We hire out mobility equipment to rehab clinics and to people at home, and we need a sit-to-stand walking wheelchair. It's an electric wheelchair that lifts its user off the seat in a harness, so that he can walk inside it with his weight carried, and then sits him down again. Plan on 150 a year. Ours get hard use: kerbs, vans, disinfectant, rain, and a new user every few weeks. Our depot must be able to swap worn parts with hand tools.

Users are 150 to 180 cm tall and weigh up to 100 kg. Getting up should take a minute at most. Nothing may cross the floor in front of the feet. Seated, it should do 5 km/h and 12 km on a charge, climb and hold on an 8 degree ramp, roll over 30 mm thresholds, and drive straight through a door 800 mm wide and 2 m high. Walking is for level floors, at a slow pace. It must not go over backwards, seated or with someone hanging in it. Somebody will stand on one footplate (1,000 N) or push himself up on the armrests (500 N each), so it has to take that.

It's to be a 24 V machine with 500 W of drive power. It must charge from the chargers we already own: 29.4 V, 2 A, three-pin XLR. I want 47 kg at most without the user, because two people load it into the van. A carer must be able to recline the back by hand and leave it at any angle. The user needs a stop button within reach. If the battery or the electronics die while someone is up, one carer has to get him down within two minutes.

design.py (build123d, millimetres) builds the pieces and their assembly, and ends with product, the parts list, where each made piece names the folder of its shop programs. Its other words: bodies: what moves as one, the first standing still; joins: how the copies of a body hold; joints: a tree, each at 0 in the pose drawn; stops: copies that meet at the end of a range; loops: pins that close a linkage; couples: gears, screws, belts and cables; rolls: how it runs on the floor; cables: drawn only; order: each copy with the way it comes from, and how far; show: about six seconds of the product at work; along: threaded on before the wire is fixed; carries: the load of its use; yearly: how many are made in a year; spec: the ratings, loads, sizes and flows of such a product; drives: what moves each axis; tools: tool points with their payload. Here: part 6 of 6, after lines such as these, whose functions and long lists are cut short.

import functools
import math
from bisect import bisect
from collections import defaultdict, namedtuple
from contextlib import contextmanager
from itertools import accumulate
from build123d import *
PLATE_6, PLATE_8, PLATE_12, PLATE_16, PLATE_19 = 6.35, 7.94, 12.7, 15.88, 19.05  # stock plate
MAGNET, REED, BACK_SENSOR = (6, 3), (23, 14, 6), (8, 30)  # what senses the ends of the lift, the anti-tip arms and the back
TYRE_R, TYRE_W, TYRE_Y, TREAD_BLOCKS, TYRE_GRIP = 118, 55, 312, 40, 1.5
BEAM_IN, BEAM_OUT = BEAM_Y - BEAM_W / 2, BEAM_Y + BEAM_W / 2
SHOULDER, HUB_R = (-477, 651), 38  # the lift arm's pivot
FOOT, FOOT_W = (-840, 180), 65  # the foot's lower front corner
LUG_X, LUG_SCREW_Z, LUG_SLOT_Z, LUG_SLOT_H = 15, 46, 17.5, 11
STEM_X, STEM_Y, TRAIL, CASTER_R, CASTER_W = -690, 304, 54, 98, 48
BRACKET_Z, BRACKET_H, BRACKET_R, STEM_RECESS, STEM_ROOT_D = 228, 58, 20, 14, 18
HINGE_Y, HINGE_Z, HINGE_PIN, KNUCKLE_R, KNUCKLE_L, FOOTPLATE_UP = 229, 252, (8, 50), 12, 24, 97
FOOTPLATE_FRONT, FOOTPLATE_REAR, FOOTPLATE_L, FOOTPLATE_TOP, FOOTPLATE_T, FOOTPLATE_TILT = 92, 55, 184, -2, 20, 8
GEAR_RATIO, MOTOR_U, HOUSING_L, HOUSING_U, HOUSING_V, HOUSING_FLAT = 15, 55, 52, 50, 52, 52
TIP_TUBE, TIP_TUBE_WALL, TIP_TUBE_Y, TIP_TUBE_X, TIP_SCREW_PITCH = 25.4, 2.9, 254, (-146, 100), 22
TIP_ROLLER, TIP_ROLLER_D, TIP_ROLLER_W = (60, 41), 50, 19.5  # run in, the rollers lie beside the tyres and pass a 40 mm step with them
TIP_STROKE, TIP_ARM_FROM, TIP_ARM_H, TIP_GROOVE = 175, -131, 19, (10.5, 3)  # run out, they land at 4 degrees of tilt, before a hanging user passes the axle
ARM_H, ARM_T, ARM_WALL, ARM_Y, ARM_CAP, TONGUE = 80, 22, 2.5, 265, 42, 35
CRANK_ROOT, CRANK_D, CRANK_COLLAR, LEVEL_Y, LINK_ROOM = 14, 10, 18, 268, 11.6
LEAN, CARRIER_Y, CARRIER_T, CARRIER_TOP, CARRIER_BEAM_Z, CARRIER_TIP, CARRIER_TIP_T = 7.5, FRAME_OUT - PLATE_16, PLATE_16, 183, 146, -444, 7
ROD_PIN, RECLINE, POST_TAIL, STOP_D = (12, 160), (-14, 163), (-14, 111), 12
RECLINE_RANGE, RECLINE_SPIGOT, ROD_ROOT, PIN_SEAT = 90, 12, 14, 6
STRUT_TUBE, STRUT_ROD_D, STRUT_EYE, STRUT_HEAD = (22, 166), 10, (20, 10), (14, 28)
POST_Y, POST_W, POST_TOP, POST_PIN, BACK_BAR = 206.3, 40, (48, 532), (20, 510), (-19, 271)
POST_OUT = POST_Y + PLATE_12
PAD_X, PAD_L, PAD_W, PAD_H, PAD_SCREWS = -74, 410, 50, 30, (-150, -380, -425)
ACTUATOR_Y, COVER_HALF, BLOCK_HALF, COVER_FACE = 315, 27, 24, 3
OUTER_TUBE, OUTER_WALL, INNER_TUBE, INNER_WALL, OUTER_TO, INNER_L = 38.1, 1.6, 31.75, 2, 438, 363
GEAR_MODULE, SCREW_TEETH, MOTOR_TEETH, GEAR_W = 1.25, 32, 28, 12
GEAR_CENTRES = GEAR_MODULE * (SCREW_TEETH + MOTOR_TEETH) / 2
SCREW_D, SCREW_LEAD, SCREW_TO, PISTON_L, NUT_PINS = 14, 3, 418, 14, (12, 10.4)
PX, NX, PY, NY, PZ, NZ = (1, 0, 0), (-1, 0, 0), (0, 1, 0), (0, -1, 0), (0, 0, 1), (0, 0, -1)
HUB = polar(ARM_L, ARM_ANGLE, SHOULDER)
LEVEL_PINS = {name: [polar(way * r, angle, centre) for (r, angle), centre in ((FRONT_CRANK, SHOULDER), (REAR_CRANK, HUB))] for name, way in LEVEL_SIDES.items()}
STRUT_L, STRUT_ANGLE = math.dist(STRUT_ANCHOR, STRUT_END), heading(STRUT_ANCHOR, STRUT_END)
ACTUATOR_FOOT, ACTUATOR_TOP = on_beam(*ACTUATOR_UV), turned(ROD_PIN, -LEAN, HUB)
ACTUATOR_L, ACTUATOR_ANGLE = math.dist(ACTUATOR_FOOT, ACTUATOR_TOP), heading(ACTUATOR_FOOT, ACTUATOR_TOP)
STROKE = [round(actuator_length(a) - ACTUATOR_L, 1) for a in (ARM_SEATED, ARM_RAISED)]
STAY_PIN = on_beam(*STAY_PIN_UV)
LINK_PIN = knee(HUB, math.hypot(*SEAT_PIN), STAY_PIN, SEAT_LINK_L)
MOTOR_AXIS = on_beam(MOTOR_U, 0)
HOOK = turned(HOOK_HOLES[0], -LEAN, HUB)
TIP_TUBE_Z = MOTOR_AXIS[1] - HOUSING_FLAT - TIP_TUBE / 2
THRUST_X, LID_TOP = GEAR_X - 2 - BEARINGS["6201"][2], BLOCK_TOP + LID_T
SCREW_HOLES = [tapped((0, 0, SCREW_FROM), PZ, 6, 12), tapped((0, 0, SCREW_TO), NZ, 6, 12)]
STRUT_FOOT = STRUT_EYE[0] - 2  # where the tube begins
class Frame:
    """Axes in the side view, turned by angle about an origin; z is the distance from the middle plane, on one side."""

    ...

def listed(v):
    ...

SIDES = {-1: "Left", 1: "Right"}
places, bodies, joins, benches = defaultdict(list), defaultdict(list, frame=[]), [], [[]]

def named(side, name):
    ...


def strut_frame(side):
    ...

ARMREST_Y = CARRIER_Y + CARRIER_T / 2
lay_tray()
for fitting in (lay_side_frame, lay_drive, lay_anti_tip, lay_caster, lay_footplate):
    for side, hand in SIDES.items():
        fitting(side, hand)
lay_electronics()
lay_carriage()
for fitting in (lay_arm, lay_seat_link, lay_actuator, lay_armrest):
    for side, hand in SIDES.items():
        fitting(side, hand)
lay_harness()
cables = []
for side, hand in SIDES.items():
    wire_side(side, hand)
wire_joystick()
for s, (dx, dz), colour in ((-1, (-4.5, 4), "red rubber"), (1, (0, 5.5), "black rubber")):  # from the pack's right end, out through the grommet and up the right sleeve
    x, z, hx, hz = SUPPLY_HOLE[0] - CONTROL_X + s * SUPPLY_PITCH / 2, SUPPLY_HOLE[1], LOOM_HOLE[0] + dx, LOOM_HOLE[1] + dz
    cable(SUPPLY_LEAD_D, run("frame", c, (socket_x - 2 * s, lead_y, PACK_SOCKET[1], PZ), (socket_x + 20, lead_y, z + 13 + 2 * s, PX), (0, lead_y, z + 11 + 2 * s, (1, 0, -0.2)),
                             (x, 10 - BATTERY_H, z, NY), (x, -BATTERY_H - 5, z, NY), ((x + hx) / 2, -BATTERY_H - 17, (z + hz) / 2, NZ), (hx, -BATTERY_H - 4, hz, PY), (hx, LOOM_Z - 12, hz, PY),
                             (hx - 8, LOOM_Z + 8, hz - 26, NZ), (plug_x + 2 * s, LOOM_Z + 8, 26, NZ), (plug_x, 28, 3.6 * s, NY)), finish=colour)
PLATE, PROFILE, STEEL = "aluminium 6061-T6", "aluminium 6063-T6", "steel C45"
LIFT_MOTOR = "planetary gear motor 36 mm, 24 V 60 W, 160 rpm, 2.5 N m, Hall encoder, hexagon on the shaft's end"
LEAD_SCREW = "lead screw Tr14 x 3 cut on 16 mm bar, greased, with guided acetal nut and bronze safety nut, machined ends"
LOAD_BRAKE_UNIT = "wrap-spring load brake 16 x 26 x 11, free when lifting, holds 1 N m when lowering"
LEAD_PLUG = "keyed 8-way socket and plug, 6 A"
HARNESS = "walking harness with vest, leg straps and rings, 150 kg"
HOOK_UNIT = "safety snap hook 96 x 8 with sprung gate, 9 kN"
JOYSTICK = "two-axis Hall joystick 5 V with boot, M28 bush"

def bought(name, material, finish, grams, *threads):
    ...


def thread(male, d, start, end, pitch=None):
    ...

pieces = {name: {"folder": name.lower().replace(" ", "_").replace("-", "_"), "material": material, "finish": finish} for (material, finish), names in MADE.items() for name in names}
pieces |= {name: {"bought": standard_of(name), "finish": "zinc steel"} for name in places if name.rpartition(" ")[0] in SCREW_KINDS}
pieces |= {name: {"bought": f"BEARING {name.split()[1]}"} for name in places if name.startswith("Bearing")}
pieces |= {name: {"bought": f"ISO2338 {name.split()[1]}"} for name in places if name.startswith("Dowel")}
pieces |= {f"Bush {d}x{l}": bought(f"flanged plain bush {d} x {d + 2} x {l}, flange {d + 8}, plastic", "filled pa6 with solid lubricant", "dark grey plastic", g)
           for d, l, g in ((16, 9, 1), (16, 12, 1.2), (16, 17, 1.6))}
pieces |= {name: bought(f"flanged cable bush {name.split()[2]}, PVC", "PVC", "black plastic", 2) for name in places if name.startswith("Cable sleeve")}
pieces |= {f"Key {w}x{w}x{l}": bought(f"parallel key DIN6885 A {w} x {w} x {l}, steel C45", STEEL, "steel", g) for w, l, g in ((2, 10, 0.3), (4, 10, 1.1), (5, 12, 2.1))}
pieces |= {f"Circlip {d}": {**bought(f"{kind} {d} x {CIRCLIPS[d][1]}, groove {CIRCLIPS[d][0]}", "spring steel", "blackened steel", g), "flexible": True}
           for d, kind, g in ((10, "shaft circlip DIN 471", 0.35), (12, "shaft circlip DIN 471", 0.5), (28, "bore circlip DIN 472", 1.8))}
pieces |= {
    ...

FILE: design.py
    "Lift motor shaft": bought(LIFT_MOTOR, "steel", "steel", 11),
    "Lead screw": bought(LEAD_SCREW, STEEL, "steel", 400, *[thread(False, 6, h.at, Vector(h.at) + Vector(h.way) * h.depth) for h in SCREW_HOLES]),
    "Lead nut": bought(LEAD_SCREW, "acetal (POM)", "white plastic", 40),
    "Safety nut": bought(LEAD_SCREW, "phosphor bronze", "bronze", 18),
    "Load brake": bought(LOAD_BRAKE_UNIT, "steel", "steel", 17), "Load brake hub": bought(LOAD_BRAKE_UNIT, "steel", "steel", 9),
    "Magnet": bought("neodymium disc magnet 6 x 3", "neodymium", "nickel", 0.6),
    "Reed switch": bought("sealed reed switch 23 x 14 x 6, closing, with lead", "ABS", "black plastic", 4),
    "Back sensor": bought("inductive proximity switch M8 x 1 x 30, 10 to 30 V, NPN closing, 2 mm", "stainless steel 304", "stainless steel", 7, thread(True, 8, (0, 0, 0), (0, 0, BACK_SENSOR[1]), 1)),
    "Eye bush": bought("wrapped plain bush 10 x 12 x 7, steel-backed bronze and PTFE", "phosphor bronze", "bronze", 1.8),
    "Wave washer": bought("wave washer for a 28 mm bearing seat, 27 x 21 x 0.3, free height 2.5, 60 N at 1", "spring steel", "blackened steel", 0.6),
    "Disc spring": {**bought("disc spring DIN 2093 B 16, 16 x 8.2 x 0.6, free height 1.05", "spring steel", "blackened steel", 0.7), "flexible": True},
    "Pull strap": bought("self-adhesive pull loop 15 mm", "polyester webbing", "black fabric", 1),
    "Supply grommet": bought("split grommet for an 18 mm hole and two 3.6 mm leads", "rubber EPDM", "black rubber", 1.7),
    "Lead socket": bought(LEAD_PLUG, "PA6", "white plastic", 2), "Lead plug": bought(LEAD_PLUG, "PA6", "white plastic", 1.5),
    "Inline plug": bought("keyed moulded in-line plug and socket, IP65", "PVC", "black plastic", 5),
    "Limit strip": bought("limit switch strip with two Hall switches, 5 V", "FR4", "green", 5),
    "Joystick": bought(JOYSTICK, "PA6", "black plastic", 30, thread(True, 28, (0, 0, 0), (0, 0, -13), 1.5)), "Joystick lever": bought(JOYSTICK, "rubber", "black rubber", 20),
    "Panel nut M28": bought("panel nut M28 x 1.5", "PA6", "black plastic", 2, thread(False, 28, (0, 0, 0), (0, 0, 4), 1.5)),
    "Keypad": bought("membrane keypad with five keys, battery lamps and a 9-way flat tail of 1 mm pitch", "PET", "#2a2c30 plastic", 4),
    "Charging socket": bought("XLR charging socket, three pins, 29.4 V 2 A", "PA6", "black plastic", 9),
    "Lift switch": bought("rocker switch (on)-off-(on) in a round case, 24 V", "ABS", "black plastic", 16, thread(False, 5, (0, 0, 0), (0, 0, 8))),
    "Back strap": {**bought("hook-and-loop webbing strap 50 mm", "polyester webbing", "black fabric", 35), "flexible": True},
    "Snap hook": bought(HOOK_UNIT, "stainless steel 316", "stainless steel", 68), "Hook gate": bought(HOOK_UNIT, "stainless steel 316", "stainless steel", 16),
    "D-ring": bought(HARNESS, "stainless steel 316", "stainless steel", 30),
    "Vest": bought(HARNESS, "foam and fabric", "#707780 fabric", 380), "Waist belt": bought(HARNESS, "fabric", "black fabric", 105), "Chest strap": bought(HARNESS, "fabric", "black fabric", 45), "Buckle": bought(HARNESS, "acetal (POM)", "black plastic", 16),
    **{f"{hand} {name}": bought(HARNESS, "fabric", "black fabric", 110) for hand in SIDES.values() for name in ("hanger", "leg strap")}}


def joint(name, on, at, axis=PY, moves=None, kind="hinge", **more):
    return {"name": name, "type": kind, "on": on, "moves": moves or name, "at": listed(at), "axis": listed(axis), **more}


def pin(first, second, at):
    return {"between": [first, second], "at": listed(at), "axis": list(PY)}


PIN_PULL = 35
joints, loops, couples, drives, stops = [], [], [], [], []

for side, hand in SIDES.items():
    f, t, h = Frame(side), Frame(side, ACTUATOR_FOOT, ACTUATOR_ANGLE, z=ACTUATOR_Y), hand.lower()
    arm_y, strut = ARM_Y + ARM_T / 2, strut_frame(side)
    joints += [
        joint(f"{h} wheel", "frame", f.point(0, TYRE_R, TYRE_Y)), joint(f"{h} rotor", "frame", f.point(*MOTOR_AXIS, BEAM_OUT)),
        joint(f"{h} anti-tip", "frame", f.point(TIP_TUBE_X[1], TIP_TUBE_Z, TIP_TUBE_Y), PX, kind="slide", range=[0, TIP_STROKE]),
        joint(f"{h} roller", f"{h} anti-tip", f.point(*TIP_ROLLER, TIP_TUBE_Y - (PLATE_19 + TIP_ROLLER_W) / 2)),
        joint(f"{h} caster", "frame", f.point(STEM_X, BRACKET_Z, STEM_Y), PZ), joint(f"{h} caster wheel", f"{h} caster", f.point(STEM_X - TRAIL, CASTER_R, STEM_Y)),
        joint(f"{h} footplate", "frame", f.point(FOOT[0] + LUG_X, HINGE_Z, HINGE_Y), (-side, 0, 0), range=[0, FOOTPLATE_UP], holds_by=[f"Disc spring-{2 + side}", f"{hand} footplate-1"]),
        joint(f"{h} arm", "frame", f.point(*SHOULDER, arm_y), NY), *[joint(f"{h} {name.lower()}", "frame", f.point(*front, LEVEL_Y), NY) for name, (front, _) in LEVEL_PINS.items()],
        joint(f"{h} seat link", "frame", f.point(*STAY_PIN, BEAM_IN), NY), joint(f"{h} actuator", "frame", t.point(), NY),
        joint(f"{h} lift", f"{h} actuator", t.point(OUTER_TO), t.way(PX), f"{h} rod", "slide", range=STROKE),
        joint(f"{h} screw", f"{h} actuator", t.point(THRUST_X), t.way(PX)), joint(f"{h} lift motor", f"{h} actuator", t.point(LID_TOP, GEAR_CENTRES), t.way(PX)),
        joint(f"{h} strut", "carriage", strut.point(), NY), joint(f"{h} strut rod", f"{h} strut", strut.point(STRUT_FOOT + STRUT_TUBE[1]), strut.way(PX), kind="slide"),
        joint(f"{h} top pin", "back", Frame(side, HUB, -LEAN).point(*POST_PIN, POST_OUT), f.way(PZ), kind="slide", range=[0, PIN_PULL], loose=True)]  # held by its locking balls
    loops += [pin(f"{h} {name.lower()}", "carriage", f.point(*rear, LEVEL_Y)) for name, (_, rear) in LEVEL_PINS.items()]
    loops += [pin(f"{h} seat link", "seat", f.point(*LINK_PIN, BEAM_IN)), pin(f"{h} rod", "carriage", t.point(ACTUATOR_L)), pin(f"{h} strut rod", "back", strut.point(STRUT_L))]
    couples += [
        {"follows": f"{h} rotor", "drive": f"{h} wheel", "ratio": -GEAR_RATIO, "between": [named(side, "Pinion shaft"), named(side, "Gear wheel")], "unit": True},
        {"follows": f"{h} screw", "drive": f"{h} lift", "ratio": -360 / SCREW_LEAD, "between": [named(side, "Lead screw"), named(side, "Lead nut")], "unit": True},
        {"follows": f"{h} lift motor", "drive": f"{h} screw", "ratio": -SCREW_TEETH / MOTOR_TEETH, "between": [named(side, "Motor gear"), named(side, "Screw gear")]}]
    drives += [
        {"joint": f"{h} wheel", "by": [named(side, "Stator"), named(side, "Rotor")], "rated": 17, "peak": 30, "speed": 810, "brake": True},
        {"joint": f"{h} anti-tip", "by": [named(side, "Tip actuator"), named(side, "Tip actuator rod")], "rated": 60, "peak": 100, "speed": 20, "brake": True},  # it locks itself
        {"joint": f"{h} lift", "by": [named(side, "Lift motor"), named(side, "Lift motor shaft")], "rated": 1800, "peak": 2900, "speed": 7, "brake": True}]  # the load brake
    stops += [{"joint": f"{h} footplate", "at": at, "between": [f"{hand} footplate-1", other]} for at, other in ((0, f"{hand} foot-1"), (FOOTPLATE_UP, named(side, "Front leg")))]

f, recline = Frame(-1), [0, RECLINE_RANGE]
joints += [joint("hub", "left arm", f.point(*HUB, ARM_Y), NY, "carriage"), joint("seat", "carriage", f.point(*HUB, POST_OUT), NY),
           joint("recline", "carriage", Frame(-1, HUB, -LEAN).point(*RECLINE, POST_OUT), PY, "back", range=recline, holds_by=["Gas spring-1", "Gas spring rod-1"])]
loops.append(pin("right arm", "carriage", Frame(1).point(*HUB, ARM_Y)))
stops += [{"joint": "recline", "at": at, "between": ["Back post-1", "Dowel 12x40-1"]} for at in recline]


def both(name, value):
    return {f"{hand.lower()} {name}": value for hand in SIDES.values()}


show = [{"move": both("anti-tip", TIP_STROKE), "seconds": 0.8},
        {"move": {"left lift": STROKE[0]}, "seconds": 1.3}, {"move": both("footplate", FOOTPLATE_UP), "seconds": 0.5}, {"move": {"left lift": STROKE[1]}, "seconds": 2},
        {"move": {"roll": 600}, "seconds": 1.8}]

product = {
    "name": "Sit-to-stand walking wheelchair",
    "yearly": 150,
    "pieces": pieces,
    "bodies": dict(bodies),
    "joins": joins,
    "joints": joints,
    "stops": stops,
    "loops": loops,
    "couples": couples,
    "drives": drives,
    "tools": [{"on": "Push bar-1", "at": listed((HOOK[0], 0, HOOK[1])), "payload_kg": 100}],  # the user hangs midway between the two hooks
    "rolls": {"along": list(NX), "wheels": [[f"{hand} {wheel}".lower(), named(side, tyre)] for side, hand in SIDES.items() for wheel, tyre in (("wheel", "Drive tyre"), ("caster wheel", "Caster tyre"))]},
    "cables": cables,
    "order": benches[0],
    "show": show,
    "carries": [{"on": ["Overhead arm-1", "Overhead arm-2"], "newtons": 1000}],
    "spec": {"grams": 47000, "volts": 24, "watts": 500,
             "loads": [{"on": "Left footplate-1", "newtons": 1000, "way": list(NZ), "at": [FOOT[0] + LUG_X, FOOTPLATE_L / 2 - HINGE_Y, HINGE_Z]},  # the user steps on one plate,
                       {"on": "Left carrier-1", "newtons": 500, "way": list(NZ), "at": listed(Frame(-1, HUB, -LEAN).point(PAD_X - PAD_L / 2, CARRIER_TOP, ARMREST_Y))}]}}  # or props himself on the armrests
